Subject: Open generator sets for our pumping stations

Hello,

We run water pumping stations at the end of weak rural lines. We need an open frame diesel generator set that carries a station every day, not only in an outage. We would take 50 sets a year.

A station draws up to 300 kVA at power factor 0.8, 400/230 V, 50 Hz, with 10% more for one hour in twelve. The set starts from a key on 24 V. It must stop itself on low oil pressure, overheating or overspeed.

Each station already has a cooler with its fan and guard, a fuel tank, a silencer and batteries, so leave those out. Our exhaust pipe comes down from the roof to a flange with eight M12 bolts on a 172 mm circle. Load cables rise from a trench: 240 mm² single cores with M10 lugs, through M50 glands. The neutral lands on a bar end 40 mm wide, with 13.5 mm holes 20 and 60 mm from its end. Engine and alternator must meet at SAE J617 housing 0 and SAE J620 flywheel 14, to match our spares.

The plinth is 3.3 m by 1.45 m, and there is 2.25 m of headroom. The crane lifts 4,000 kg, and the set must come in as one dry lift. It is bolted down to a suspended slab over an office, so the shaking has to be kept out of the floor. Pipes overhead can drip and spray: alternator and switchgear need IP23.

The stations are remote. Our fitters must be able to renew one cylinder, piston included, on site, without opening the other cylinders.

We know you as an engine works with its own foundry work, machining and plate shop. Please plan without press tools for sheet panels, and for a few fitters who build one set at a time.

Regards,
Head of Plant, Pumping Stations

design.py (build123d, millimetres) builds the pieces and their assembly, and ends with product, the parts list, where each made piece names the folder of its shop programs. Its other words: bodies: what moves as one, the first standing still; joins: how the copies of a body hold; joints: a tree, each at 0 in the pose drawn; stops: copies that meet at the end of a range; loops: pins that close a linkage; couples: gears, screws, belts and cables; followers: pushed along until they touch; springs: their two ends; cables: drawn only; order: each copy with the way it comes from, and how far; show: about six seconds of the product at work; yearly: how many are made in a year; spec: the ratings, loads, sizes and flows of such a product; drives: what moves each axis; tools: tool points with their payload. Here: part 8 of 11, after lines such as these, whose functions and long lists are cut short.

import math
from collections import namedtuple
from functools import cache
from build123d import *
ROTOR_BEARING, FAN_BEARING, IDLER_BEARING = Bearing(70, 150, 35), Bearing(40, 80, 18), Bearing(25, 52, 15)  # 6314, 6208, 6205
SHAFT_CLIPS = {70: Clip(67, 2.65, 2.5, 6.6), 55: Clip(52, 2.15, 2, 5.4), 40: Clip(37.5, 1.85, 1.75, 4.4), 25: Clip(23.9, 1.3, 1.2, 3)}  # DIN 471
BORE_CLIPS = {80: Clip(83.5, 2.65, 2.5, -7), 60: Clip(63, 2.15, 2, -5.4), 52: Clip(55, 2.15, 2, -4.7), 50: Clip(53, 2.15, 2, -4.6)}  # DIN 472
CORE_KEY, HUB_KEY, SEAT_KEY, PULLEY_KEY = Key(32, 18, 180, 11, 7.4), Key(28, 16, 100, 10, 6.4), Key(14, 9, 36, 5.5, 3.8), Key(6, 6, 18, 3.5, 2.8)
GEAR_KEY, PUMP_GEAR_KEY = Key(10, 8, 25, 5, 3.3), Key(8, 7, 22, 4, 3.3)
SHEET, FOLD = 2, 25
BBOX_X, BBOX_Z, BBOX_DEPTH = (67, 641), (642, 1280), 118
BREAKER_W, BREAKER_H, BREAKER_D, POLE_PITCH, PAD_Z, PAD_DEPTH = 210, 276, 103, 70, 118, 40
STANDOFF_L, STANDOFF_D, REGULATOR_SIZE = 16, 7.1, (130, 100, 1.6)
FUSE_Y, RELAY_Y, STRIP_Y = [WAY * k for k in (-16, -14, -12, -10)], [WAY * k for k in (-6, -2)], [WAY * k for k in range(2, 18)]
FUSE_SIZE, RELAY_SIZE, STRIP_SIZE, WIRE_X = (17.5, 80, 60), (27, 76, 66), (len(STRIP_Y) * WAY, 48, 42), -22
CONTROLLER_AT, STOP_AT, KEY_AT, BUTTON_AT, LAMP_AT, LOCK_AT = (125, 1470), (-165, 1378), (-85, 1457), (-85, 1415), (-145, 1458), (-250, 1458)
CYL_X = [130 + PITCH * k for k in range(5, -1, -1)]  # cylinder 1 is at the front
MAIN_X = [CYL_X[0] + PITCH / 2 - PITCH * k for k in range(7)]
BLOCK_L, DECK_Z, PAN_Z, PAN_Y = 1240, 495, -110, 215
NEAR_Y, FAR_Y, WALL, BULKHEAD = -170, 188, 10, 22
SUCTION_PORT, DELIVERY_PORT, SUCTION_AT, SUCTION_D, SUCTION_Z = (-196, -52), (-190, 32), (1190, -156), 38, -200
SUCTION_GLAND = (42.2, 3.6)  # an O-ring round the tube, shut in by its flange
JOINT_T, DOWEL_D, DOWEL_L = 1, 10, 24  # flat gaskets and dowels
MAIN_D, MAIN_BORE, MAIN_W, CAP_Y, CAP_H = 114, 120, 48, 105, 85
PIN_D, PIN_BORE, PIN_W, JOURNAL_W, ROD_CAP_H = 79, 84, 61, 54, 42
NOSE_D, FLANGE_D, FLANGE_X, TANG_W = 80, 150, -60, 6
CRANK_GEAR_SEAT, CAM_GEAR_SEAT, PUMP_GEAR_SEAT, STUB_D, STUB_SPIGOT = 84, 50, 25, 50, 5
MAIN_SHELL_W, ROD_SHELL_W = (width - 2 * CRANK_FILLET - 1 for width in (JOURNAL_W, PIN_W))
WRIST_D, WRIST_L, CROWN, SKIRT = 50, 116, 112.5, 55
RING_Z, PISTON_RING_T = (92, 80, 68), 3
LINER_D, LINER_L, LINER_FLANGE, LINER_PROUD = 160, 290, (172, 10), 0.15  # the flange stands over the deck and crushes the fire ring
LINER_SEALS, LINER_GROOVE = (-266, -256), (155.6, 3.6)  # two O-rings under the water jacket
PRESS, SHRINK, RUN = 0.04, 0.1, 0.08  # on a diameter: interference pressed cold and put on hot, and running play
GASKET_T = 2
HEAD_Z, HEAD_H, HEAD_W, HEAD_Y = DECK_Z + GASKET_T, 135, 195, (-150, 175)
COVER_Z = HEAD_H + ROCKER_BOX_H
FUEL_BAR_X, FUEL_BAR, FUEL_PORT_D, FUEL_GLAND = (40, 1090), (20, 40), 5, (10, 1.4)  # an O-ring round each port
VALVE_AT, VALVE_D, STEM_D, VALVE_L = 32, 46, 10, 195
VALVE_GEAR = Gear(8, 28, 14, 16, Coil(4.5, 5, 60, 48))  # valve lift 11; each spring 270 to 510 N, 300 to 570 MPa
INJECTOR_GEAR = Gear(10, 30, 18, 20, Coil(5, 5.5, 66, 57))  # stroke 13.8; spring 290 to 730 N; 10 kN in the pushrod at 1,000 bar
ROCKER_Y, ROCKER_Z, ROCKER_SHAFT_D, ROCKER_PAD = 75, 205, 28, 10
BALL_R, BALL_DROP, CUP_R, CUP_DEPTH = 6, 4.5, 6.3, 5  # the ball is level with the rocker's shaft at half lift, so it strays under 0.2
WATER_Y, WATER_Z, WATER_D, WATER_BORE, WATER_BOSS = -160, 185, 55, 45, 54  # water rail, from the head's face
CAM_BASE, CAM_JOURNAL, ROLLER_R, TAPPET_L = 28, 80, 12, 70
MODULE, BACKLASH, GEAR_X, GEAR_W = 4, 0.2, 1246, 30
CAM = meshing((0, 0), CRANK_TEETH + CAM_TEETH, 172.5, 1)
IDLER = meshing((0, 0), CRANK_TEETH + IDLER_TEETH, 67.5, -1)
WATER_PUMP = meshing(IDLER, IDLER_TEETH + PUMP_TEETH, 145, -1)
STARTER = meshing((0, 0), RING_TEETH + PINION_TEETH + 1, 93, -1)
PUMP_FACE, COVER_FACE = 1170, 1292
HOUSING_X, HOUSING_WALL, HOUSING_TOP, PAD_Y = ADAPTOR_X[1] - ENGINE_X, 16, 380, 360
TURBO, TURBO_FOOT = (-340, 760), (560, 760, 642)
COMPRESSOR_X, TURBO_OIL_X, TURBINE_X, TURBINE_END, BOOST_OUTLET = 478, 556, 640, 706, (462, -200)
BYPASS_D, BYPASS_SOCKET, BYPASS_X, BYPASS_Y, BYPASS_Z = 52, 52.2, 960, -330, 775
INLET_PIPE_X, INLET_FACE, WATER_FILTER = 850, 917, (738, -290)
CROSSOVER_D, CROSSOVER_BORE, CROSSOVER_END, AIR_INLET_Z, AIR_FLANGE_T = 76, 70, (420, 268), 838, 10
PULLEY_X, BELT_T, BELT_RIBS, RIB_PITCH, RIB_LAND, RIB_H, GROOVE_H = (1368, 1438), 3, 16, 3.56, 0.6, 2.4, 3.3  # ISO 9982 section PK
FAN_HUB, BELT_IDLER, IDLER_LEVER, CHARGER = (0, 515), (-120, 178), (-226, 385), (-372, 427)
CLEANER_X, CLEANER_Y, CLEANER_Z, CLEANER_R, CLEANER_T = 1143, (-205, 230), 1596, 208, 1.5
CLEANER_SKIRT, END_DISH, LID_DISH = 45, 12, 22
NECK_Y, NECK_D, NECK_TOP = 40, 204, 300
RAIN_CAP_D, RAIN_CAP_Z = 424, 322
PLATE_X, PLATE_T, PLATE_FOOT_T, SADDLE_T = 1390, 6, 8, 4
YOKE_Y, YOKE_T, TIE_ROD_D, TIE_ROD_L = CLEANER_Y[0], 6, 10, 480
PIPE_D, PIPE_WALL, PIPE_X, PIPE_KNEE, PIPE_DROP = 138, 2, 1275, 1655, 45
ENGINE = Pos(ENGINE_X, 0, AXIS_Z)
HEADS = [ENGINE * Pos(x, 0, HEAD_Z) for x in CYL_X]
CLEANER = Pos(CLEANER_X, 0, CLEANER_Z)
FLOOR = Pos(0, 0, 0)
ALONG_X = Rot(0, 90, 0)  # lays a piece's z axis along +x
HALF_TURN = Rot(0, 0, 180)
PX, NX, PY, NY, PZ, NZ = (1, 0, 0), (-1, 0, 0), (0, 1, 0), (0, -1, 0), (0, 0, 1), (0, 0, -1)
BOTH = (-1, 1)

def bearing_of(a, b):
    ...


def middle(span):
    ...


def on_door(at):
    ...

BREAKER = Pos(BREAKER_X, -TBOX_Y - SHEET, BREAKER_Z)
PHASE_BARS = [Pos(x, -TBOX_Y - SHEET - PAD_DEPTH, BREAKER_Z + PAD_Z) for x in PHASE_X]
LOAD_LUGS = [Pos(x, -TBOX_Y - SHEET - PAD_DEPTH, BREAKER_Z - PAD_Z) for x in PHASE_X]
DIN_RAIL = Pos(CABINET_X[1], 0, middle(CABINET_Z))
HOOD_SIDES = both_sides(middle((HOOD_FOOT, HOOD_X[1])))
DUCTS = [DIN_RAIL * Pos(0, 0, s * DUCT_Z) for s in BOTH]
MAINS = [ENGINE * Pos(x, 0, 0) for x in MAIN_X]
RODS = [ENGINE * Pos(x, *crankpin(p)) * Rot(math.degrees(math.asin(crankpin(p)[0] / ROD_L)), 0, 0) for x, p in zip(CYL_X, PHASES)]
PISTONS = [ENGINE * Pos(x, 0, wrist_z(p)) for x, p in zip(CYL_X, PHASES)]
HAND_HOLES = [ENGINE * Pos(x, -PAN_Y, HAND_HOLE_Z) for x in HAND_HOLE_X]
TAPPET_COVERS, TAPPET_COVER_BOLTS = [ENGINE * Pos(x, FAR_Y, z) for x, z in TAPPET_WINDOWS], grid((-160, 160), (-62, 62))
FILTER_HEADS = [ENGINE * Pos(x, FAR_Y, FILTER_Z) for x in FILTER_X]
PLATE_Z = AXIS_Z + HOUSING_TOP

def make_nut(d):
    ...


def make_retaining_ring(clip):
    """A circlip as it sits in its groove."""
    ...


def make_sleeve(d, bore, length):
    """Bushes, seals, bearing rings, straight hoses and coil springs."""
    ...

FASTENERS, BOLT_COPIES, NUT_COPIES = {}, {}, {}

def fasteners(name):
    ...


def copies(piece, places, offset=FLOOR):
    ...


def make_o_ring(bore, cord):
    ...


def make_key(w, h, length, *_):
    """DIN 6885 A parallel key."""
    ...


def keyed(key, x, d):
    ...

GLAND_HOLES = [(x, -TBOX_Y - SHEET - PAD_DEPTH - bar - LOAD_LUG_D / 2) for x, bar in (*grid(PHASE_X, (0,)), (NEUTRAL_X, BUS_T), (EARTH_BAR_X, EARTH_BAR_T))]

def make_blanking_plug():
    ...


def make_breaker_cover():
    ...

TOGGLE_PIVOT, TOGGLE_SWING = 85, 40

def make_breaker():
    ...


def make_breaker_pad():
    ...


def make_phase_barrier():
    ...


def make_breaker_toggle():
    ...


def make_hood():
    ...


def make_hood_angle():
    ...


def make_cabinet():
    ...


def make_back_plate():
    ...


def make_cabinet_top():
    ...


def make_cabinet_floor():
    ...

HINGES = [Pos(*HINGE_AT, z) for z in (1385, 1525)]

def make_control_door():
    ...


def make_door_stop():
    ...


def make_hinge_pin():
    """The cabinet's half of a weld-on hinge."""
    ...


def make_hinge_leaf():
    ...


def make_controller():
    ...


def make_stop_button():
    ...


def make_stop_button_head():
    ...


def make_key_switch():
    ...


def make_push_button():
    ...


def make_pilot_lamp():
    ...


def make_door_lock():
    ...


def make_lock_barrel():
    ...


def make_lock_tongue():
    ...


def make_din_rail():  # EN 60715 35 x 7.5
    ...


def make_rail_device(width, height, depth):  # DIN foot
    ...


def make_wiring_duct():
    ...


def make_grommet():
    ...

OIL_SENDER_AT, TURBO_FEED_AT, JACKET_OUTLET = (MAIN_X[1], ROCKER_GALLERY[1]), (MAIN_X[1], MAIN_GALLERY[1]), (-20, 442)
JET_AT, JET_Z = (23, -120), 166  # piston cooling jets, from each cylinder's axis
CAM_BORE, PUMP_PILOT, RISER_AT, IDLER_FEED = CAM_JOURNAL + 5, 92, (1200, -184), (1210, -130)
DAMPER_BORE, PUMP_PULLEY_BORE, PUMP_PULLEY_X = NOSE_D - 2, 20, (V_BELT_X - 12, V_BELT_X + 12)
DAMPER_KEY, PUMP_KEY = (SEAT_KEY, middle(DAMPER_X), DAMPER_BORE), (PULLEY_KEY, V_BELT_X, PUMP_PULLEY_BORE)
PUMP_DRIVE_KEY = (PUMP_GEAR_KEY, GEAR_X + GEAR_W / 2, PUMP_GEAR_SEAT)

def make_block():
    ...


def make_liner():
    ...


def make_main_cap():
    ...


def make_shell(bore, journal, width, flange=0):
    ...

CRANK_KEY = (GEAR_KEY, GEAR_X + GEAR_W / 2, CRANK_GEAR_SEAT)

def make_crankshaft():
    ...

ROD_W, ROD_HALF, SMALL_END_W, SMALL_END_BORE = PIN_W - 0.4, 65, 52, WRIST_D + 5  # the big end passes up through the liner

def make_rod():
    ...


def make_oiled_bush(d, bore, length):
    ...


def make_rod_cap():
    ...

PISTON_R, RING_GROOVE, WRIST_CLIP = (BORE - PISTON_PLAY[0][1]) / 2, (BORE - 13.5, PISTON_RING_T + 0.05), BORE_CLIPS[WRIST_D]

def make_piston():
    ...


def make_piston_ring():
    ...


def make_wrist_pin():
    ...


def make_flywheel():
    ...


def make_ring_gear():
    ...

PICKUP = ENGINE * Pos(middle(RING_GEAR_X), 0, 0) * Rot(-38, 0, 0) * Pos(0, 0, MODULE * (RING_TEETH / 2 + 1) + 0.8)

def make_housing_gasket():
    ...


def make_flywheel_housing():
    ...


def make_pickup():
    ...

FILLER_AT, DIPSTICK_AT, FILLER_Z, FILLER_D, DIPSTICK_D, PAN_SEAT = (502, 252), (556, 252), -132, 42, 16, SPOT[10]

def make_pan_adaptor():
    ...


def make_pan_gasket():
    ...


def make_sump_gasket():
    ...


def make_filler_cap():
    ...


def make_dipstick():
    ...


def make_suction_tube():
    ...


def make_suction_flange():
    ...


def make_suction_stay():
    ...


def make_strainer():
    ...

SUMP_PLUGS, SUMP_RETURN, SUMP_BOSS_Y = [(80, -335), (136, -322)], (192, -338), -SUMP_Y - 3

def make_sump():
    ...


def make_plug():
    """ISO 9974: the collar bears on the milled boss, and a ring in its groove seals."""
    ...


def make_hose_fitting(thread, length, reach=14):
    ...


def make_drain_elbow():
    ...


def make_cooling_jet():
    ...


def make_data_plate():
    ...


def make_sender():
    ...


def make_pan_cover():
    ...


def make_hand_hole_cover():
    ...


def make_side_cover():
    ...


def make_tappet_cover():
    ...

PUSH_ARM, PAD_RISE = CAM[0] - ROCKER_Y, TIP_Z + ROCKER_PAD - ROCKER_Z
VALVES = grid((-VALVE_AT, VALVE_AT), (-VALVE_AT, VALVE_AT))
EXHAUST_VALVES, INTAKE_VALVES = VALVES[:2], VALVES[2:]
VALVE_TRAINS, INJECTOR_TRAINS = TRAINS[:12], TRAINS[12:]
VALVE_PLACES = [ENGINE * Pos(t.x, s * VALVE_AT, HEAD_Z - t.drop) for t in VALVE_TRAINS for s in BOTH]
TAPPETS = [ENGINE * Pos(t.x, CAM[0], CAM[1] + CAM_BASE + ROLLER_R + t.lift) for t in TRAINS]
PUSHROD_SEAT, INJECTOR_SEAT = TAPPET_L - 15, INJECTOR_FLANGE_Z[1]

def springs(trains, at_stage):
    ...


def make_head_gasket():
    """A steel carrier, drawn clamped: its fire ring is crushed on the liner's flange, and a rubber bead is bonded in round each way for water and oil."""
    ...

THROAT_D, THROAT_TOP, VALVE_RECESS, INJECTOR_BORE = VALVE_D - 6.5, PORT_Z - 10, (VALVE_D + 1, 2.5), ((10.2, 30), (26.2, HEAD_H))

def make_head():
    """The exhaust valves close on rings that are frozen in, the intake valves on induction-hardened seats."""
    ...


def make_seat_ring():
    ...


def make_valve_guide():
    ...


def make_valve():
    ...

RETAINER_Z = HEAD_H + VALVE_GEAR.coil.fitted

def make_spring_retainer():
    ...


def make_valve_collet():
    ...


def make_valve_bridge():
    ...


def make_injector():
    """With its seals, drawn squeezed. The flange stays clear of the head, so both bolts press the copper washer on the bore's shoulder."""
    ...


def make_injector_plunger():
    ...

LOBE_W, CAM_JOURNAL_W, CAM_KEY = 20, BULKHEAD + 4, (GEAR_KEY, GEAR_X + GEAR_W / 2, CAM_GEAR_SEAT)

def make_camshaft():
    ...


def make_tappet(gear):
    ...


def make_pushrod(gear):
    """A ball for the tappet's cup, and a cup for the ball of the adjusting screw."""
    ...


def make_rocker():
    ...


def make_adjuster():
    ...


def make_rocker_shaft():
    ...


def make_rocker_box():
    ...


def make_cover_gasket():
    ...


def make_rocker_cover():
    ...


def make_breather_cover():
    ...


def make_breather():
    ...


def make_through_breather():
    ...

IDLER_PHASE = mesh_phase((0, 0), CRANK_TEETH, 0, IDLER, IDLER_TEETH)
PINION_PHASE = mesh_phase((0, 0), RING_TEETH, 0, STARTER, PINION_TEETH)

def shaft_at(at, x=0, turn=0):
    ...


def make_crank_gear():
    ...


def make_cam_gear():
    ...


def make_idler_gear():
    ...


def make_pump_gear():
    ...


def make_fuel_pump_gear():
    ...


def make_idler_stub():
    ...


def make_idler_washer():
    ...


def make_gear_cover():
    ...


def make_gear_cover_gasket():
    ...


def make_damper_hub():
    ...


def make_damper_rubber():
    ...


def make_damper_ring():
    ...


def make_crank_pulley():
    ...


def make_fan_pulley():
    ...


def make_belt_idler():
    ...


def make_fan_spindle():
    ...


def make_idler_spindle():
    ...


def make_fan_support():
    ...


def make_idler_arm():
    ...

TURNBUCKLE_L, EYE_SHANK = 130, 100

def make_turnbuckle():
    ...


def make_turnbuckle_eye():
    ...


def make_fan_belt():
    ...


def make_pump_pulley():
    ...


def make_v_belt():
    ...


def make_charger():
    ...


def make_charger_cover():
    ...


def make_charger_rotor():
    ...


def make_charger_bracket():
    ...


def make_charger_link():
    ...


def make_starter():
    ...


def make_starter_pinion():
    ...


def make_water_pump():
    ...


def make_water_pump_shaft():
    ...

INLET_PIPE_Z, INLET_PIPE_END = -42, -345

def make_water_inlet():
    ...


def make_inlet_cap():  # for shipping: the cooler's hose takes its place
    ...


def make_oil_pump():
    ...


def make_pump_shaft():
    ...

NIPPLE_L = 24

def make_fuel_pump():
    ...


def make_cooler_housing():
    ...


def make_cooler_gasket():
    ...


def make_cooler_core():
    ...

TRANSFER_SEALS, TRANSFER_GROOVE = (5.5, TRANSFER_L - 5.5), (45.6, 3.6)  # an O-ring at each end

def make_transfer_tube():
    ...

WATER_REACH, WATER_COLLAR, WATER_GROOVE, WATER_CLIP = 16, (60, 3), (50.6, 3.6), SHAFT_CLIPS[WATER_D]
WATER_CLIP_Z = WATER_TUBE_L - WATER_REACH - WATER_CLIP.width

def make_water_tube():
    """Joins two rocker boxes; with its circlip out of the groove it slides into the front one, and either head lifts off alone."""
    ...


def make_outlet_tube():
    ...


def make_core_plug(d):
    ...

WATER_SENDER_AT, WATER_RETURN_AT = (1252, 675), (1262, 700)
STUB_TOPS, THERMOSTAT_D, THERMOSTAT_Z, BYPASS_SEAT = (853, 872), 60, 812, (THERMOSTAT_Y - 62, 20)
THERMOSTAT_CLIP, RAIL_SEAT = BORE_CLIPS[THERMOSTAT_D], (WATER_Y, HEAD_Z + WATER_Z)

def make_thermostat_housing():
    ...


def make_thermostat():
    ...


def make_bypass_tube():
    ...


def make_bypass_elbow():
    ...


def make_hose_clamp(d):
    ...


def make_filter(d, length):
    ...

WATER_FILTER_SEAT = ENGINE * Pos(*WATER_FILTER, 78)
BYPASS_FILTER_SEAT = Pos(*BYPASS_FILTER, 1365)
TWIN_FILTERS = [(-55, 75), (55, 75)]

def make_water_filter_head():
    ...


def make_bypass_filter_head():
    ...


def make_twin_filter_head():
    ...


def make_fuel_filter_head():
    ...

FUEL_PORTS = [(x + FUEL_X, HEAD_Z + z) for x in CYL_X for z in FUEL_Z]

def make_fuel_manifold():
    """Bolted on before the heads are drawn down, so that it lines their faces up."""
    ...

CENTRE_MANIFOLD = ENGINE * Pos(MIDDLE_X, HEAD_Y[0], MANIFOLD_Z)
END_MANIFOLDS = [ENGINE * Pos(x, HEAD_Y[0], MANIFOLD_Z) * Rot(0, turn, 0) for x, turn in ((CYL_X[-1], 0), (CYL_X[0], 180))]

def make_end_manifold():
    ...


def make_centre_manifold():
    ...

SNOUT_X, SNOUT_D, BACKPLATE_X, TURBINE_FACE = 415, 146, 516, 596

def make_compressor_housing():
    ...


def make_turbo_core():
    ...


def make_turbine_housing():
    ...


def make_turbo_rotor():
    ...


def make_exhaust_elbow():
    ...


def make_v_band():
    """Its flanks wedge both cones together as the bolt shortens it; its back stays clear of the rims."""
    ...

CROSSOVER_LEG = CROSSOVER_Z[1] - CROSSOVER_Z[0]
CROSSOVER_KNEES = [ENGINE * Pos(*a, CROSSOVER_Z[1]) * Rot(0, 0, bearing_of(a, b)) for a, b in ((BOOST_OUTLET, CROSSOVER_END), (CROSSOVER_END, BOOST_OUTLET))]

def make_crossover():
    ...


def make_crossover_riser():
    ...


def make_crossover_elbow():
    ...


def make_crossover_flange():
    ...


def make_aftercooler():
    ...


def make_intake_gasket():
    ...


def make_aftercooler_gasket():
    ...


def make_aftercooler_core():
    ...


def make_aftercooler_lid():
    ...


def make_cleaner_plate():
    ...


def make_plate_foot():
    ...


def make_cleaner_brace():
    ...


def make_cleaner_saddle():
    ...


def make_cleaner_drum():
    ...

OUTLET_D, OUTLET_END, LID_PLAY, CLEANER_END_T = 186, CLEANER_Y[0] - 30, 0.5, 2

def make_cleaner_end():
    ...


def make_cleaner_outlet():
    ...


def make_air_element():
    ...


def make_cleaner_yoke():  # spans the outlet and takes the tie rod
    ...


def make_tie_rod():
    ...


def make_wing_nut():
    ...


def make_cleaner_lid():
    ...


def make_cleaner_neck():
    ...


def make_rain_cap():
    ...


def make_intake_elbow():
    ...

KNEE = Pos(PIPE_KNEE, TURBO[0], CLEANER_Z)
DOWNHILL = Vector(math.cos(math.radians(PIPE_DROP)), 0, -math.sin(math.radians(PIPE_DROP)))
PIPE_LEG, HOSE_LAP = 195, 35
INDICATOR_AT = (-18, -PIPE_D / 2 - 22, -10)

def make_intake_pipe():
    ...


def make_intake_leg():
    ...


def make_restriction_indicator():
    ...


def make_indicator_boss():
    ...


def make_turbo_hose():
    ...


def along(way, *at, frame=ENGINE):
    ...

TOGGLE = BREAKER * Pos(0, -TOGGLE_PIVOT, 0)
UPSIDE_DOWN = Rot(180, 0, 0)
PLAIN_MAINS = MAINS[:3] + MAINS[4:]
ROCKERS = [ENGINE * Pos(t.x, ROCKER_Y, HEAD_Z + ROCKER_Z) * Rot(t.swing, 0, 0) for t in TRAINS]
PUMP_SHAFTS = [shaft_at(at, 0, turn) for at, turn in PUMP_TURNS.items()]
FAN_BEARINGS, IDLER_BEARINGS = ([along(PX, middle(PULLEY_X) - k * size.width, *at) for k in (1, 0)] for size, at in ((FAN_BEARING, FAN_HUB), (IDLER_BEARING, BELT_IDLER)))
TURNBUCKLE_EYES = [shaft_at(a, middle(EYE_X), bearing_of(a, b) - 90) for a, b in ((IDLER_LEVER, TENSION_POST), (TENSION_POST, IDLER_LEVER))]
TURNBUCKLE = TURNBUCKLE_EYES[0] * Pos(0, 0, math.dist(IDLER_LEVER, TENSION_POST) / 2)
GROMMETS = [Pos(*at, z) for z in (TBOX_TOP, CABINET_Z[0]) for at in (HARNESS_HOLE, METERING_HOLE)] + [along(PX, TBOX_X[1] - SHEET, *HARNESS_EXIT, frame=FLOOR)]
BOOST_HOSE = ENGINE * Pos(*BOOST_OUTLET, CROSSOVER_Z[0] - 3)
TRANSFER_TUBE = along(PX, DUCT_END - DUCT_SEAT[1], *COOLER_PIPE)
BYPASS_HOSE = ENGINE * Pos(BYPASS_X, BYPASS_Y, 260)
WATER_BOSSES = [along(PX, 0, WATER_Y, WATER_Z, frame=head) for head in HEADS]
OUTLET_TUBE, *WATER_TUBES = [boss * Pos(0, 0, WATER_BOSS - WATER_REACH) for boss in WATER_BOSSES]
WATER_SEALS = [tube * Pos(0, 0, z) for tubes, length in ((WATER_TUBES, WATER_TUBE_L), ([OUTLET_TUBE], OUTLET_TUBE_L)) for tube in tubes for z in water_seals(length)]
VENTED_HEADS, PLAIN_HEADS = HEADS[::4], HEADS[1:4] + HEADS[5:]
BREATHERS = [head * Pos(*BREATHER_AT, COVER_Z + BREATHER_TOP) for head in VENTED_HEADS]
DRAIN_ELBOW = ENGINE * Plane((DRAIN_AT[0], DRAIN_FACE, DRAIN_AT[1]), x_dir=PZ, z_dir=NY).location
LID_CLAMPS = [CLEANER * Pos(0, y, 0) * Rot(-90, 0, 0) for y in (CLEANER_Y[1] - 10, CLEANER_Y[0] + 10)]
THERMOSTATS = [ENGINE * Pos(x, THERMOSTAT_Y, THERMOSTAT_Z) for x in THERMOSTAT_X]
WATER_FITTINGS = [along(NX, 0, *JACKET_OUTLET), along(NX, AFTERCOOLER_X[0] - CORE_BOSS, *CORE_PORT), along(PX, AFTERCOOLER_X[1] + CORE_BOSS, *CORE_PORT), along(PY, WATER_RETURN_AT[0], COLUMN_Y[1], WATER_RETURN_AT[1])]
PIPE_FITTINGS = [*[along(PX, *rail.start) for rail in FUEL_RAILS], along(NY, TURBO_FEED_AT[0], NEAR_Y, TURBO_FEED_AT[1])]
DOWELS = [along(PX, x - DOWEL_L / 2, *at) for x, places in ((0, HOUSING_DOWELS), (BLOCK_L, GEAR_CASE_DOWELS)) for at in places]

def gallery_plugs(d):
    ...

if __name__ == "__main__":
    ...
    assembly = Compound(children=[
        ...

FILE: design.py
        *copies(make_blanking_plug(), [Pos(*at, BBOX_Z[0]) for at in GLAND_HOLES]),  # Blanking plug
        FLOOR * make_breaker_cover(),  # Breaker cover-1
        BREAKER * make_breaker(),  # Circuit breaker-1
        *copies(make_breaker_pad(), PHASE_BARS + LOAD_LUGS),  # Breaker pad
        *copies(make_phase_barrier(), [BREAKER * Rot(0, turn, 0) * Pos(s * POLE_PITCH / 2, 0, BREAKER_H / 2) for turn in (0, 180) for s in BOTH]),  # Phase barrier
        TOGGLE * Rot(TOGGLE_SWING / 2, 0, 0) * make_breaker_toggle(),  # Breaker toggle-1
        FLOOR * make_hood(),  # Hood-1
        *copies(make_hood_angle(), HOOD_SIDES),  # Hood angle
        FLOOR * make_cabinet(),  # Cabinet-1
        DIN_RAIL * make_back_plate(),  # Back plate-1
        FLOOR * make_cabinet_top(),  # Cabinet top-1
        FLOOR * make_cabinet_floor(),  # Cabinet floor-1
        FLOOR * make_door_stop(),  # Door stop-1
        FLOOR * make_control_door(),  # Control door-1
        *copies(make_hinge_pin(), HINGES),  # Hinge pin
        *copies(make_hinge_leaf(), HINGES),  # Hinge leaf
        on_door(CONTROLLER_AT) * make_controller(),  # Controller-1
        on_door(STOP_AT) * make_stop_button(),  # Stop button-1
        on_door(STOP_AT) * make_stop_button_head(),  # Stop button head-1
        on_door(KEY_AT) * make_key_switch(),  # Key switch-1
        on_door(BUTTON_AT) * make_push_button(),  # Push button-1
        on_door(LAMP_AT) * make_pilot_lamp(),  # Pilot lamp-1
        on_door(LOCK_AT) * make_door_lock(),  # Door lock-1
        on_door(LOCK_AT) * make_lock_barrel(),  # Lock barrel-1
        on_door(LOCK_AT) * make_lock_tongue(),  # Lock tongue-1
        *copies(make_sleeve(29, 22, 6), [on_door(at) * Pos(0, 0, -SHEET - 6) for at in (STOP_AT, KEY_AT, BUTTON_AT, LAMP_AT, LOCK_AT)]),  # Panel nut
        DIN_RAIL * make_din_rail(),  # DIN rail-1
        DIN_RAIL * Pos(0, FUSE_Y[1], 0) * make_rail_device(3 * FUSE_SIZE[0], *FUSE_SIZE[1:]),  # Fuse holder-1
        DIN_RAIL * Pos(0, FUSE_Y[3], 0) * make_rail_device(*FUSE_SIZE),  # Supply fuse holder-1
        *copies(make_rail_device(*RELAY_SIZE), [DIN_RAIL * Pos(0, y, 0) for y in RELAY_Y]),  # Relay
        DIN_RAIL * Pos(0, middle((STRIP_Y[0], STRIP_Y[-1])), 0) * make_rail_device(*STRIP_SIZE),  # Terminal strip-1
        *copies(make_wiring_duct(), DUCTS),  # Wiring duct
        *copies(make_grommet(), GROMMETS),  # Grommet

        ENGINE * make_block(),  # Cylinder block-1
        *gallery_plugs(24),  # Gallery plug M24
        *gallery_plugs(16),  # Gallery plug M16
        *gallery_plugs(10),  # Gallery plug M10
        *copies(make_cooling_jet(), [ENGINE * Pos(x + JET_AT[0], JET_AT[1], JET_Z) for x in CYL_X]),  # Cooling jet
        *copies(make_sleeve(DOWEL_D + 0.01, 0, DOWEL_L), DOWELS),  # Dowel
        ENGINE * make_data_plate(),  # Data plate-1
        ENGINE * make_suction_tube(),  # Suction tube-1
        ENGINE * make_suction_flange(),  # Suction flange-1
        ENGINE * Pos(*SUCTION_AT, PAN_Z + SUCTION_GLAND[1] / 2) * make_o_ring(37.5, 2.65),  # Suction O ring-1
        ENGINE * make_suction_stay(),  # Suction stay-1
        ENGINE * make_strainer(),  # Oil strainer-1
        *copies(make_liner(), HEADS, Pos(0, 0, -GASKET_T)),  # Liner
        *copies(make_o_ring(LINER_D - 5, 2.65), [head * Pos(0, 0, z - GASKET_T) for head in HEADS for z in LINER_SEALS]),  # Liner O ring
        *copies(make_main_cap(), MAINS),  # Main cap
        *copies(make_shell(MAIN_BORE, MAIN_D, MAIN_SHELL_W), PLAIN_MAINS + [main * UPSIDE_DOWN for main in PLAIN_MAINS]),  # Main shell
        *copies(make_shell(MAIN_BORE, MAIN_D, JOURNAL_W - 0.2, 146), [MAINS[3], MAINS[3] * UPSIDE_DOWN]),  # Thrust shell
        ENGINE * make_crankshaft(),  # Crankshaft-1
        *copies(make_rod(), RODS),  # Connecting rod
        *copies(make_rod_cap(), RODS),  # Rod cap
        *copies(make_shell(PIN_BORE, PIN_D, ROD_SHELL_W), RODS + [rod * UPSIDE_DOWN for rod in RODS]),  # Rod shell
        *copies(make_oiled_bush(SMALL_END_BORE, WRIST_D + 0.04, SMALL_END_W), PISTONS),  # Small end bush
        *copies(make_piston(), PISTONS),  # Piston
        *copies(make_piston_ring(), [p * Pos(0, 0, z) * Rot(0, 0, 120 * k) for p in PISTONS for k, z in enumerate(RING_Z)]),  # Piston ring
        *copies(make_wrist_pin(), PISTONS, Pos(-WRIST_L / 2, 0, 0) * ALONG_X),  # Wrist pin
        *copies(make_retaining_ring(WRIST_CLIP), [along((s, 0, 0), s * (WRIST_L / 2 + 0.1), 0, 0, frame=p) for p in PISTONS for s in BOTH]),  # Circlip
        ENGINE * make_flywheel(),  # Flywheel-1
        ENGINE * make_ring_gear(),  # Ring gear-1
        along(PX, 1, *CAM) * make_core_plug(CAM_BORE),  # Cam plug-1
        ENGINE * make_housing_gasket(),  # Housing gasket-1

        ENGINE * make_flywheel_housing(),  # Flywheel housing-1
        along(PX, -HOUSING_WALL, 0, 0) * make_sleeve(180, FLANGE_D, 13),  # Rear seal-1
        PICKUP * make_pickup(),  # Speed pickup-1
        ENGINE * make_pan_gasket(),  # Pan gasket-1
        ENGINE * make_pan_adaptor(),  # Pan adaptor-1
        ENGINE * Pos(*FILLER_AT, FILLER_Z) * make_filler_cap(),  # Filler cap-1
        ENGINE * Pos(*DIPSTICK_AT, FILLER_Z) * make_dipstick(),  # Dipstick-1
        ENGINE * make_sump_gasket(),  # Sump gasket-1
        ENGINE * make_sump(),  # Sump-1
        *copies(make_plug(), [along(NY, x, SUMP_BOSS_Y, z) for x, z in SUMP_PLUGS]),  # Sump plug
        along(NY, SUMP_RETURN[0], SUMP_BOSS_Y, SUMP_RETURN[1]) * make_hose_fitting(16, 24),  # Return fitting-1
        DRAIN_ELBOW * make_drain_elbow(),  # Drain fitting-1
        ENGINE * make_pan_cover(),  # Pan cover-1
        *copies(make_hand_hole_cover(), HAND_HOLES),  # Hand hole cover
        ENGINE * make_side_cover(),  # Side cover-1
        *copies(make_tappet_cover(), TAPPET_COVERS),  # Tappet cover

        *copies(make_head_gasket(), HEADS),  # Head gasket
        *copies(make_head(), HEADS),  # Cylinder head
        *copies(make_valve_guide(), [head * Pos(*at, HEAD_H - 48) for head in HEADS for at in VALVES]),  # Valve guide
        *copies(make_seat_ring(), [head * Pos(*at, VALVE_RECESS[1]) for head in HEADS for at in EXHAUST_VALVES]),  # Seat ring
        *copies(make_valve(), VALVE_PLACES[:12]),  # Exhaust valve
        *copies(make_valve(), VALVE_PLACES[12:]),  # Intake valve
        *springs(VALVE_TRAINS, 0),  # Valve spring
        *springs(VALVE_TRAINS, 1),  # Lifting valve spring
        *springs(VALVE_TRAINS, 2),  # Open valve spring
        *springs(INJECTOR_TRAINS, 0),  # Injector spring
        *springs(INJECTOR_TRAINS, 1),  # Pumping injector spring
        *springs(INJECTOR_TRAINS, 2),  # Pressed injector spring
        *copies(make_spring_retainer(), VALVE_PLACES, Pos(0, 0, RETAINER_Z)),  # Spring retainer
        *copies(make_valve_collet(), VALVE_PLACES, Pos(0, 0, RETAINER_Z)),  # Valve collet
        *copies(make_valve_bridge(), VALVE_PLACES[::2], Pos(0, VALVE_AT, VALVE_L)),  # Valve bridge
        *copies(make_injector(), HEADS),  # Injector
        *copies(make_injector_plunger(), [ENGINE * Pos(t.x, 0, HEAD_Z - t.drop) for t in INJECTOR_TRAINS]),  # Injector plunger
        shaft_at(CAM) * make_camshaft(),  # Camshaft-1
        *copies(make_oiled_bush(CAM_JOURNAL + 5, CAM_JOURNAL, BULKHEAD), [shaft_at(CAM, x, bearing_of(CAM, (0, 0)) - 90) for x in MAIN_X]),  # Cam bush
        *copies(make_tappet(VALVE_GEAR), TAPPETS[:12]),  # Tappet
        *copies(make_tappet(INJECTOR_GEAR), TAPPETS[12:]),  # Injector tappet
        *copies(make_pushrod(VALVE_GEAR), TAPPETS[:12], Pos(0, 0, PUSHROD_SEAT)),  # Pushrod
        *copies(make_pushrod(INJECTOR_GEAR), TAPPETS[12:], Pos(0, 0, PUSHROD_SEAT)),  # Injector pushrod
        *copies(make_rocker(), ROCKERS),  # Rocker
        *copies(make_adjuster(), ROCKERS, Pos(0, PUSH_ARM, -BALL_DROP)),  # Adjusting screw
        *copies(make_rocker_shaft(), HEADS, Pos(0, ROCKER_Y, ROCKER_Z)),  # Rocker shaft
        *copies(make_rocker_box(), HEADS),  # Rocker box
        *copies(make_cover_gasket(), HEADS),  # Cover gasket
        *copies(make_rocker_cover(), PLAIN_HEADS, Pos(0, 0, COVER_Z)),  # Rocker cover
        *copies(make_breather_cover(), VENTED_HEADS, Pos(0, 0, COVER_Z)),  # Breather cover
        BREATHERS[0] * make_breather(),  # Breather-1
        BREATHERS[1] * make_through_breather(),  # Through breather-1

        shaft_at((0, 0), GEAR_X) * make_crank_gear(),  # Crank gear-1
        shaft_at(CAM, GEAR_X) * make_cam_gear(),  # Cam gear-1
        *copies(make_key(*GEAR_KEY), [ENGINE * keyed(*CRANK_KEY), shaft_at(CAM) * keyed(*CAM_KEY)]),  # Gear key
        *copies(make_key(*PUMP_GEAR_KEY), PUMP_SHAFTS, keyed(*PUMP_DRIVE_KEY)),  # Pump gear key
        shaft_at(IDLER, GEAR_X, IDLER_PHASE) * make_idler_gear(),  # Idler gear-1
        along(PX, GEAR_X, *IDLER) * make_sleeve(STUB_D + 5 + PRESS, STUB_D, GEAR_W),  # Idler bush-1
        shaft_at(IDLER) * make_idler_stub(),  # Idler stub-1
        along(PX, BLOCK_L, *IDLER) * make_idler_washer(),  # Idler washer-1
        *copies(make_pump_gear(), PUMP_SHAFTS[:2], Pos(GEAR_X, 0, 0)),  # Pump gear
        PUMP_SHAFTS[2] * Pos(GEAR_X, 0, 0) * make_fuel_pump_gear(),  # Fuel pump gear-1
        ENGINE * make_gear_cover_gasket(),  # Gear cover gasket-1
        ENGINE * make_gear_cover(),  # Gear cover-1
        along(PX, COVER_FACE - WALL, 0, 0) * make_sleeve(100, NOSE_D, WALL),  # Front seal-1
        along(PX, COVER_FACE - 7, *WATER_PUMP) * make_sleeve(40, 25, 7),  # Pump seal-1
        ENGINE * make_damper_hub(),  # Damper hub-1
        ENGINE * make_damper_rubber(),  # Damper rubber-1
        ENGINE * make_damper_ring(),  # Damper ring-1
        ENGINE * make_crank_pulley(),  # Crank pulley-1
        ENGINE * make_fan_support(),  # Fan support-1
        shaft_at(FAN_HUB, PULLEY_X[0]) * make_fan_spindle(),  # Fan spindle-1
        shaft_at(FAN_HUB, PULLEY_X[0]) * make_fan_pulley(),  # Fan pulley-1
        *copies(make_sleeve(52.8, FAN_BEARING.bore, FAN_BEARING.width), FAN_BEARINGS),  # Fan bearing inner
        *copies(make_sleeve(FAN_BEARING.d, 53.4, FAN_BEARING.width), FAN_BEARINGS),  # Fan bearing outer
        FAN_BEARINGS[1] * Pos(0, 0, FAN_BEARING.width) * make_retaining_ring(SHAFT_CLIPS[FAN_BEARING.bore]),  # Fan shaft circlip-1
        FAN_BEARINGS[1] * Pos(0, 0, FAN_BEARING.width) * make_retaining_ring(BORE_CLIPS[FAN_BEARING.d]),  # Fan bore circlip-1
        ENGINE * make_idler_arm(),  # Idler arm-1
        TURNBUCKLE * make_turnbuckle(),  # Turnbuckle-1
        TURNBUCKLE_EYES[0] * make_turnbuckle_eye(),  # Right hand eye-1
        TURNBUCKLE_EYES[1] * make_turnbuckle_eye(),  # Left hand eye-1
        TURNBUCKLE * UPSIDE_DOWN * Pos(0, 0, TURNBUCKLE_L / 2) * make_nut(10),  # Lock nut-1
        shaft_at(BELT_IDLER, PULLEY_X[0]) * make_idler_spindle(),  # Idler spindle-1
        shaft_at(BELT_IDLER, PULLEY_X[0]) * make_belt_idler(),  # Belt idler-1
        *copies(make_sleeve(33.6, IDLER_BEARING.bore, IDLER_BEARING.width), IDLER_BEARINGS),  # Idler bearing inner
        *copies(make_sleeve(IDLER_BEARING.d, 34.2, IDLER_BEARING.width), IDLER_BEARINGS),  # Idler bearing outer
        IDLER_BEARINGS[1] * Pos(0, 0, IDLER_BEARING.width) * make_retaining_ring(SHAFT_CLIPS[IDLER_BEARING.bore]),  # Idler shaft circlip-1
        IDLER_BEARINGS[1] * Pos(0, 0, IDLER_BEARING.width) * make_retaining_ring(BORE_CLIPS[IDLER_BEARING.d]),  # Idler bore circlip-1
        shaft_at((0, 0), middle(PULLEY_X)) * make_fan_belt(),  # Fan belt-1
        PUMP_SHAFTS[0] * make_pump_pulley(),  # Pump pulley-1
        PUMP_SHAFTS[0] * keyed(*PUMP_KEY) * make_key(*PULLEY_KEY),  # Pulley key-1
        along(PX, PUMP_PULLEY_X[1], *WATER_PUMP) * make_sleeve(30, 8.4, 2),  # Pulley washer-1
        ENGINE * make_v_belt(),  # Charger belt-1
        ENGINE * make_charger(),  # Charger-1
        ENGINE * make_charger_cover(),  # Charger cover-1
        shaft_at(CHARGER) * make_charger_rotor(),  # Charger rotor-1
        ENGINE * make_charger_bracket(),  # Charger bracket-1
        ENGINE * make_charger_link(),  # Charger link-1

        ENGINE * make_starter(),  # Starter-1
        shaft_at(STARTER, 0, PINION_PHASE) * make_starter_pinion(),  # Starter pinion-1
        ENGINE * make_water_pump(),  # Water pump-1
        PUMP_SHAFTS[0] * make_water_pump_shaft(),  # Water pump shaft-1
        ENGINE * make_water_inlet(),  # Water inlet-1
        along(NY, INLET_PIPE_X, INLET_PIPE_END, INLET_PIPE_Z) * make_inlet_cap(),  # Inlet cap-1
        ENGINE * make_oil_pump(),  # Oil pump-1
        PUMP_SHAFTS[1] * make_pump_shaft(),  # Oil pump shaft-1
        ENGINE * make_fuel_pump(),  # Fuel pump-1
        PUMP_SHAFTS[2] * make_pump_shaft(),  # Fuel pump shaft-1
        ENGINE * make_cooler_gasket(),  # Cooler gasket-1
        ENGINE * make_cooler_housing(),  # Cooler housing-1
        ENGINE * make_cooler_core(),  # Cooler core-1
        TRANSFER_TUBE * make_transfer_tube(),  # Transfer tube-1
        *copies(make_o_ring(45, 2.65), [TRANSFER_TUBE * Pos(0, 0, z) for z in TRANSFER_SEALS]),  # Transfer O ring
        *copies(make_water_tube(), WATER_TUBES),  # Water tube
        OUTLET_TUBE * make_outlet_tube(),  # Outlet tube-1
        *copies(make_o_ring(50, 2.65), WATER_SEALS),  # Water O ring
        *copies(make_retaining_ring(WATER_CLIP), WATER_TUBES, Pos(0, 0, WATER_CLIP_Z)),  # Water tube circlip
        WATER_BOSSES[-1] * Pos(0, 0, 3 - WATER_BOSS) * make_core_plug(WATER_D),  # Core plug-1
        ENGINE * make_thermostat_housing(),  # Thermostat housing-1
        *copies(make_thermostat(), THERMOSTATS),  # Thermostat
        *copies(make_retaining_ring(THERMOSTAT_CLIP), THERMOSTATS, Pos(0, 0, 6)),  # Thermostat circlip
        along(NY, WATER_SENDER_AT[0], -215, WATER_SENDER_AT[1]) * make_sender(),  # Temperature sender-1
        along(PY, OIL_SENDER_AT[0], FAR_Y, OIL_SENDER_AT[1]) * make_sender(),  # Pressure sender-1
        ENGINE * make_bypass_tube(),  # Bypass tube-1
        ENGINE * make_bypass_elbow(),  # Bypass elbow-1
        BYPASS_HOSE * Pos(0, 0, -38) * make_sleeve(BYPASS_D + 13, BYPASS_D, 76),  # Bypass hose-1
        *copies(make_hose_clamp(BYPASS_D + 13), [BYPASS_HOSE * Pos(0, 0, z) for z in (-30, 18)]),  # Bypass clamp
        WATER_FILTER_SEAT * make_water_filter_head(),  # Water filter head-1
        WATER_FILTER_SEAT * make_filter(94, 135),  # Water filter-1
        BYPASS_FILTER_SEAT * make_bypass_filter_head(),  # Bypass filter head-1
        FILTER_HEADS[0] * make_twin_filter_head(),  # Twin filter head-1
        FILTER_HEADS[1] * make_fuel_filter_head(),  # Fuel filter head-1
        ENGINE * make_fuel_manifold(),  # Fuel manifold-1
        *copies(make_o_ring(6.3, 1.8), [along(PY, x, HEAD_Y[1] + FUEL_GLAND[1] / 2, z) for x, z in FUEL_PORTS]),  # Fuel O ring
        *copies(make_hose_fitting(10, NIPPLE_L, 10), PIPE_FITTINGS),  # Pipe fitting
        *copies(make_hose_fitting(24, NIPPLE_L), WATER_FITTINGS[::3]),  # Water fitting
        *copies(make_hose_fitting(24, NIPPLE_L, 28), WATER_FITTINGS[1:3]),  # Core fitting
        *copies(make_filter(94, 250), [BYPASS_FILTER_SEAT] + [FILTER_HEADS[0] * Pos(*at) for at in TWIN_FILTERS]),  # Oil filter
        *copies(make_filter(94, 180), [FILTER_HEADS[1] * Pos(*at) for at in TWIN_FILTERS]),  # Fuel filter

        *copies(make_end_manifold(), END_MANIFOLDS),  # End manifold
        CENTRE_MANIFOLD * make_centre_manifold(),  # Centre manifold-1
        shaft_at(TURBO) * make_compressor_housing(),  # Compressor housing-1
        shaft_at(TURBO) * make_turbo_core(),  # Turbo core-1
        shaft_at(TURBO) * make_turbine_housing(),  # Turbine housing-1
        shaft_at(TURBO) * make_turbo_rotor(),  # Turbo rotor-1
        shaft_at(TURBO, TURBINE_END) * make_exhaust_elbow(),  # Exhaust elbow-1
        shaft_at(TURBO, TURBINE_END) * ALONG_X * make_v_band(),  # Exhaust clamp-1
        CROSSOVER_KNEES[0] * Pos(CROSSOVER_LEG, 0, 0) * ALONG_X * make_crossover(),  # Crossover-1
        *copies(make_crossover_elbow(), CROSSOVER_KNEES),  # Crossover elbow
        ENGINE * Pos(*CROSSOVER_END, AIR_INLET_Z + AIR_FLANGE_T) * make_crossover_riser(),  # Crossover riser-1
        ENGINE * Pos(*CROSSOVER_END, AIR_INLET_Z) * make_crossover_flange(),  # Crossover flange-1
        BOOST_HOSE * Pos(0, 0, -21) * make_sleeve(CROSSOVER_D + 10, CROSSOVER_D - 0.5, 44),  # Boost hose-1
        *copies(make_hose_clamp(CROSSOVER_D + 10), [BOOST_HOSE * Pos(0, 0, z) * HALF_TURN for z in (-12, 12)]),  # Boost clamp
        ENGINE * make_intake_gasket(),  # Intake gasket-1
        ENGINE * make_aftercooler(),  # Aftercooler-1
        ENGINE * make_aftercooler_gasket(),  # Aftercooler gasket-1
        ENGINE * make_aftercooler_core(),  # Aftercooler core-1
        ENGINE * make_aftercooler_lid(),  # Aftercooler lid-1
        Pos(PLATE_X, 0, PLATE_Z) * make_cleaner_plate(),  # Cleaner plate-1
        Pos(PLATE_X, 0, PLATE_Z) * make_plate_foot(),  # Plate foot-1
        FLOOR * make_cleaner_brace(),  # Cleaner brace-1
        CLEANER * make_cleaner_saddle(),  # Cleaner saddle-1
        CLEANER * make_cleaner_drum(),  # Cleaner drum-1
        CLEANER * make_cleaner_end(),  # Cleaner end-1
        CLEANER * make_cleaner_lid(),  # Cleaner lid-1
        *copies(make_hose_clamp(2 * (CLEANER_R + LID_PLAY + CLEANER_T)), LID_CLAMPS),  # Lid clamp
        CLEANER * Pos(0, NECK_Y, 0) * make_cleaner_neck(),  # Cleaner neck-1
        along(PY, 0, CLEANER_Y[0] - END_DISH, 0, frame=CLEANER) * make_air_element(),  # Air filter element-1
        along(PY, 0, OUTLET_END, 0, frame=CLEANER) * make_cleaner_outlet(),  # Cleaner outlet-1
        CLEANER * make_cleaner_yoke(),  # Cleaner yoke-1
        along(NY, 0, YOKE_Y - 4, 0, frame=CLEANER) * make_tie_rod(),  # Tie rod-1
        along(PY, 0, CLEANER_Y[1] + LID_DISH + CLEANER_T, 0, frame=CLEANER) * make_wing_nut(),  # Wing nut-1
        CLEANER * Pos(0, NECK_Y, RAIN_CAP_Z) * make_rain_cap(),  # Rain cap-1
        CLEANER * Pos(0, NECK_Y, NECK_TOP - 16) * make_hose_clamp(NECK_D + 4),  # Rain cap clamp-1
        CLEANER * make_intake_elbow(),  # Intake elbow-1
        CLEANER * Pos(0, OUTLET_END + 7, 0) * Rot(-90, 0, 0) * make_hose_clamp(OUTLET_D + 18),  # Elbow clamp-1
        KNEE * make_intake_pipe(),  # Intake pipe-1
        KNEE * make_intake_leg(),  # Intake leg-1
        KNEE * Pos(*INDICATOR_AT) * make_restriction_indicator(),  # Restriction indicator-1
        along(PY, INDICATOR_AT[0], INDICATOR_AT[1] + 15, 0, frame=KNEE) * make_indicator_boss(),  # Indicator boss-1
        KNEE * make_turbo_hose(),  # Turbo hose-1
        *copies(make_hose_clamp(PIPE_D + 14), [KNEE * Pos(PIPE_X - PIPE_KNEE + 28, 0, 0) * ALONG_X, KNEE * Pos(DOWNHILL * (PIPE_LEG - 20)) * Rot(0, 90 + PIPE_DROP, 0)]),  # Pipe clamp
        shaft_at(TURBO, SNOUT_X + 16) * ALONG_X * make_hose_clamp(SNOUT_D + 14),  # Snout clamp-1

        *fasteners("Bolt M6x12"),  # Bolt M6x12
        *fasteners("Bolt M6x16"),  # Bolt M6x16
        *fasteners("Bolt M6x20"),  # Bolt M6x20
        *fasteners("Bolt M6x30"),  # Bolt M6x30
        *fasteners("Bolt M8x12"),  # Bolt M8x12
        *fasteners("Bolt M8x16"),  # Bolt M8x16
        *fasteners("Bolt M8x20"),  # Bolt M8x20
        *fasteners("Bolt M8x25"),  # Bolt M8x25
        *fasteners("Bolt M8x30"),  # Bolt M8x30
        *fasteners("Bolt M8x35"),  # Bolt M8x35
        *fasteners("Bolt M8x55"),  # Bolt M8x55
        *fasteners("Bolt M8x65"),  # Bolt M8x65
        *fasteners("Bolt M10x20"),  # Bolt M10x20
        *fasteners("Bolt M10x25"),  # Bolt M10x25
        *fasteners("Bolt M10x30"),  # Bolt M10x30
        *fasteners("Bolt M10x35"),  # Bolt M10x35
        *fasteners("Bolt M10x70"),  # Bolt M10x70
        *fasteners("Bolt M10x80"),  # Bolt M10x80
        *fasteners("Bolt M10x100"),  # Bolt M10x100
        *fasteners("Bolt M10x120"),  # Bolt M10x120
        *fasteners("Bolt M10x140"),  # Bolt M10x140
        *fasteners("Bolt M10x180"),  # Bolt M10x180
        *fasteners("Bolt M12x30"),  # Bolt M12x30
        *fasteners("Bolt M12x35"),  # Bolt M12x35
        *fasteners("Bolt M12x40"),  # Bolt M12x40
        *fasteners("Bolt M12x50"),  # Bolt M12x50
        *fasteners("Bolt M12x55"),  # Bolt M12x55
        *fasteners("Bolt M16x35"),  # Bolt M16x35
        *fasteners("Bolt M16x40"),  # Bolt M16x40
        *fasteners("Bolt M16x50"),  # Bolt M16x50
        *fasteners("Bolt M16x65"),  # Bolt M16x65
        *fasteners("Bolt M20x130"),  # Bolt M20x130
        *fasteners("Bolt M20x180"),  # Bolt M20x180
        *fasteners("Clinch nut M6"),  # Clinch nut M6
        *fasteners("Fit screw M14x70"),  # Fit screw M14x70
        *fasteners("Flange bolt M12x55"),  # Flange bolt M12x55
        *fasteners("Flange bolt M12x65"),  # Flange bolt M12x65
        *fasteners("Hot bolt M10x30"),  # Hot bolt M10x30
        *fasteners("Nylon nut M6"),  # Nylon nut M6
        *fasteners("Nylon nut M10"),  # Nylon nut M10
        *fasteners("Nylon nut M12"),  # Nylon nut M12
        *fasteners("Screw M4x6"),  # Screw M4x6
        *fasteners("Screw M4x8"),  # Screw M4x8
        *fasteners("Screw M4x10"),  # Screw M4x10
        *fasteners("Screw M6x10"),  # Screw M6x10
        *fasteners("Screw M6x30"),  # Screw M6x30
        *fasteners("Set screw M6x8"),  # Set screw M6x8
        *fasteners("Washer bolt M10x25"),  # Washer bolt M10x25
        *fasteners("Washer bolt M12x35"),  # Washer bolt M12x35
        *fasteners("Washer nut M12"),  # Washer nut M12
        *fasteners("Weld stud M6x12"),  # Weld stud M6x12
    ])


# ================================================================ product: pieces
TEAL, BLACK, SAND = "#3fbfc9 paint", "#23232e paint", "#b8aaa4 paint"
S235, DC01, IRON, A356 = "mild steel S235", "steel DC01", "cast iron", "aluminium A356"
MADE = [
    (S235, BLACK, "Side rail, Rail cap, Lifting plate, End member, Cross member, Low member, Front deck, Leg plate, Leg foot, Leg gusset, Trestle side, Trestle top, Trestle foot, Trestle web, Cleaner saddle, Cleaner yoke, Intake pipe, Intake leg, Indicator boss"),
    (S235, TEAL, "Switch shelf, Shelf gusset, Barrel, Drive end ring, Rear ring, Core rib, Lifting lug, Alternator foot, Foot gusset, Foot bar, Near box seat, Far box seat, Earth block, Board bracket, Hood angle"),
    (S235, TEAL, "Pan cover, Hand hole cover, Side cover, Tappet cover, Charger link, Transfer tube, Water tube, Outlet tube, Bypass tube, Crossover, Crossover riser, Crossover flange, Cleaner plate, Plate foot, Cleaner brace"),
    (DC01, TEAL, "Inlet screen, Outlet screen, Screen cheek, Bearing cap, Terminal box rear, Terminal box front, Terminal box near side, Terminal box far side, Terminal box lid, Regulator cover"),
    (DC01, BLACK, "Breaker box, Breaker box top, Breaker cover, Hood, Cabinet, Back plate, Cabinet top, Cabinet floor, Door stop, Control door, Cleaner drum, Cleaner end, Cleaner lid, Cleaner neck, Cleaner outlet"),
    (IRON, TEAL, "Adaptor, End bracket, Flywheel housing, Damper hub, Damper ring, Idler arm, Belt idler, Pump pulley, Charger bracket, Water inlet, Thermostat housing"),
    (IRON, BLACK, "Crank pulley, Fan pulley"),
    (IRON, "cast iron", "Liner, Valve guide, Flywheel"),
    ("cast iron GJL-300", TEAL, "Cylinder block, Cylinder head"),
    ("ductile iron", TEAL, "Gear cover, Fan support, End manifold, Centre manifold"),
    ("ductile iron", SAND, "Exhaust elbow"),
    ("ductile iron", "cast iron", "Main cap, Coupling hub"),
    (A356, TEAL, "Pan adaptor, Sump, Rocker box, Rocker cover, Breather cover, Cooler housing, Aftercooler, Aftercooler lid"),
    (A356, "aluminium", "Alternator fan"),
    ("aluminium 5052-H32", BLACK, "Gland plate, Data plate"),
    ("aluminium 5052-H32", "aluminium", "Rating plate"),
    ("aluminium 2618", "aluminium", "Piston"),
    ("aluminium 6101-T6", "aluminium", "Diode plate"),
    ("steel C45", "steel", "Rotor shaft, Disc washer, Ring gear, Pushrod, Injector pushrod, Rocker, Rocker shaft, Valve bridge, Spring retainer, Idler stub, Fan spindle, Idler spindle"),
    ("alloy steel 42CrMo4", "steel", "Crankshaft, Camshaft, Connecting rod, Rod cap"),
    ("case-hardening steel 16MnCr5", "steel", "Wrist pin, Crank gear, Cam gear, Idler gear, Pump gear, Fuel pump gear"),
    ("stainless steel 420", "steel", "Intake valve"),
    ("nickel alloy 625", "steel", "Exhaust valve"),
    ("spring steel", "blackened steel", "Coupling disc, Valve spring, Lifting valve spring, Open valve spring, Injector spring, Pumping injector spring, Pressed injector spring"),
    ("card", TEAL, "Pan gasket, Sump gasket, Housing gasket, Cover gasket, Gear cover gasket, Cooler gasket, Intake gasket"),
    (S235, "steel", "Suction tube, Suction flange, Suction stay"),
    ("aluminium 6061-T6", TEAL, "Fuel manifold"),
    ("bronze CuSn12", "bronze", "Idler washer"),
    ("electrical steel M400-50A", "steel", "Stator core, Rotor core, Exciter stator, Exciter rotor"),
    ("copper winding", "copper", "Stator winding, Field coil, Exciter field winding, Exciter winding"),
    ("copper ETP", "tin", "Phase bar, Neutral bar, Star bar, Earth bar, Earth link"),
    ("copper ETP", "copper", "Cage plate, Cage bar"),
    ("rubber NR", "black rubber", "Damper rubber"),
    ("GPO-3 laminate", "#8c2f22 plastic", "Terminal board"),
    ("G10 laminate", "#9aa55c plastic", "Rectifier carrier, Coil support"),
    ("FR4", "green plastic", "Regulator board"),
]
STANDARD = {"Bolt": "ISO4017", "Screw": "ISO7045", "Set screw": "ISO4026", "Nylon nut": "ISO7040", "Clinch nut": "CLINCH"}
PIECES = {name: {"folder": name.lower().replace(" ", "_"), "material": material, "finish": finish} for material, finish, names in MADE for name in names.split(", ")}
PIECES |= {name: {"bought": name.replace(kind, standard)} for name in FASTENERS for kind, standard in STANDARD.items() if name.startswith(kind)}
PIECES |= {f"{use} bearing {ring}": {"bought": f"BEARING {size}"} for use, size in (("Rotor", 6314), ("Fan", 6208), ("Idler", 6205)) for ring in ("inner", "outer")}
PIECES |= {name: {"bought": size} for name, size in (("Bearing O ring", "ORING 149x3"), ("Liner O ring", "ORING 155x2.65"), ("Transfer O ring", "ORING 45x2.65"),
                                                     ("Water O ring", "ORING 50x2.65"), ("Suction O ring", "ORING 37.5x2.65"), ("Fuel O ring", "ORING 6.3x1.8"),
                                                     ("Lock nut", "ISO4032 M10"), ("Tie rod", f"ROD M10x{TIE_ROD_L}"), ("Wing nut", "DIN315 M10"), ("Standoff", f"STANDOFF M4x{STANDOFF_L}"))}
for name in FASTENERS:
    if name.startswith("Bolt") and name.removeprefix("Bolt ") not in ("M12x30", "M16x35", "M16x50"):
        PIECES[name]["finish"] = TEAL  # sprayed with the engine and the alternator


def bought(sold_as, *parts, **words):
    """A unit as sold; each of its parts is (piece, material, finish, grams)."""
    for name, material, finish, grams in parts:
        PIECES[name] = {"bought": sold_as, "material": material, "finish": finish, "grams": grams, **words}


bought("bonded rubber bell anti-vibration mount 142 x 53, M16, 600 kg", ("Isolator", "steel", "zinc steel", 2080))
bought("battery master switch 24 V 300 A with T handle", ("Battery switch", "steel", "#b4b57c paint", 1100), ("Battery switch handle", "PA6", "red plastic", 30))
bought("rectifier diode 70 A 1200 V, cathode on the M8 stud", ("Forward diode", "copper", "nickel", 22))
bought("rectifier diode 70 A 1200 V, anode on the M8 stud", ("Reverse diode", "copper", "nickel", 22))
bought("metal-oxide varistor 250 V with M6 tabs", ("Varistor", "ceramic", "blue plastic", 16))
for key_name, key in (("Core", CORE_KEY), ("Hub", HUB_KEY), ("Seat", SEAT_KEY), ("Pulley", PULLEY_KEY)):
    bought(f"parallel key DIN 6885 A {key.w} x {key.h} x {key.length}", (f"{key_name} key", "steel", "steel", round(key.w * key.h * (key.length - key.w / 5) * 0.00785)))
for clip_name, size, grams in (("Rotor", 70, 22), ("Water tube", WATER_D, 11), ("Fan shaft", 40, 6), ("Idler shaft", 25, 2)):
    bought(f"shaft circlip DIN 471 {size} x {SHAFT_CLIPS[size].t}", (f"{clip_name} circlip", "spring steel", "blackened steel", grams), flexible=True)
for clip_name, size, grams in (("Fan bore", 80, 22), ("Idler bore", 52, 8), ("Thermostat", THERMOSTAT_D, 11)):
    bought(f"bore circlip DIN 472 {size} x {BORE_CLIPS[size].t}", (f"{clip_name} circlip", "spring steel", "blackened steel", grams), flexible=True)
for size, grams in (("M10x25", 32), ("M12x35", 58)):
    bought(f"hex bolt {size}, class 8.8, with captive conical spring washer DIN 6796", (f"Washer bolt {size}", "steel", "zinc steel", grams))
bought("hex nut M12, class 8, with captive conical spring washer DIN 6796", ("Washer nut M12", "steel", "zinc steel", 28))
bought("socket head connecting-rod screw M14x70, class 10.9, waisted, with a ground collar 15 h6", ("Fit screw M14x70", "steel", "blackened steel", 110))
bought("hex bolt M10x30, heat-resisting stainless steel 1.4980 (A286), to 650 C", ("Hot bolt M10x30", "stainless steel", "stainless steel", 29))
bought("washer 8.4 x 30 x 2", ("Pulley washer", "steel", TEAL, 10))
bought("weld stud M6x12, ISO 13918", ("Weld stud M6x12", "mild steel S235", "copper", 3))
bought("ring terminal M6, 10 mm2", ("Earth terminal", "copper", "silver", 3))
bought("tubular cable lug 150 mm2, M12", ("Stator lug", "copper", "silver", 140))
bought("tubular cable lug 240 mm2, M10", ("Load lug", "copper", "silver", 310))
bought("hexagon standoff insulator 40 x 40 with two M8 inserts", ("Neutral post", "BMC", "#8c2f22 plastic", 85))
bought("hexagon turnbuckle M10, eye and eye, 200 to 300 long", ("Turnbuckle", "steel", TEAL, 140), ("Right hand eye", "steel", TEAL, 80), ("Left hand eye", "steel", TEAL, 80))
bought("slotted wiring duct 30 x 40, 369 long", ("Wiring duct", "PVC", "grey plastic", 85))
bought("parallel key DIN 6885 A 10 x 8 x 25", ("Gear key", "steel", "steel", 14))
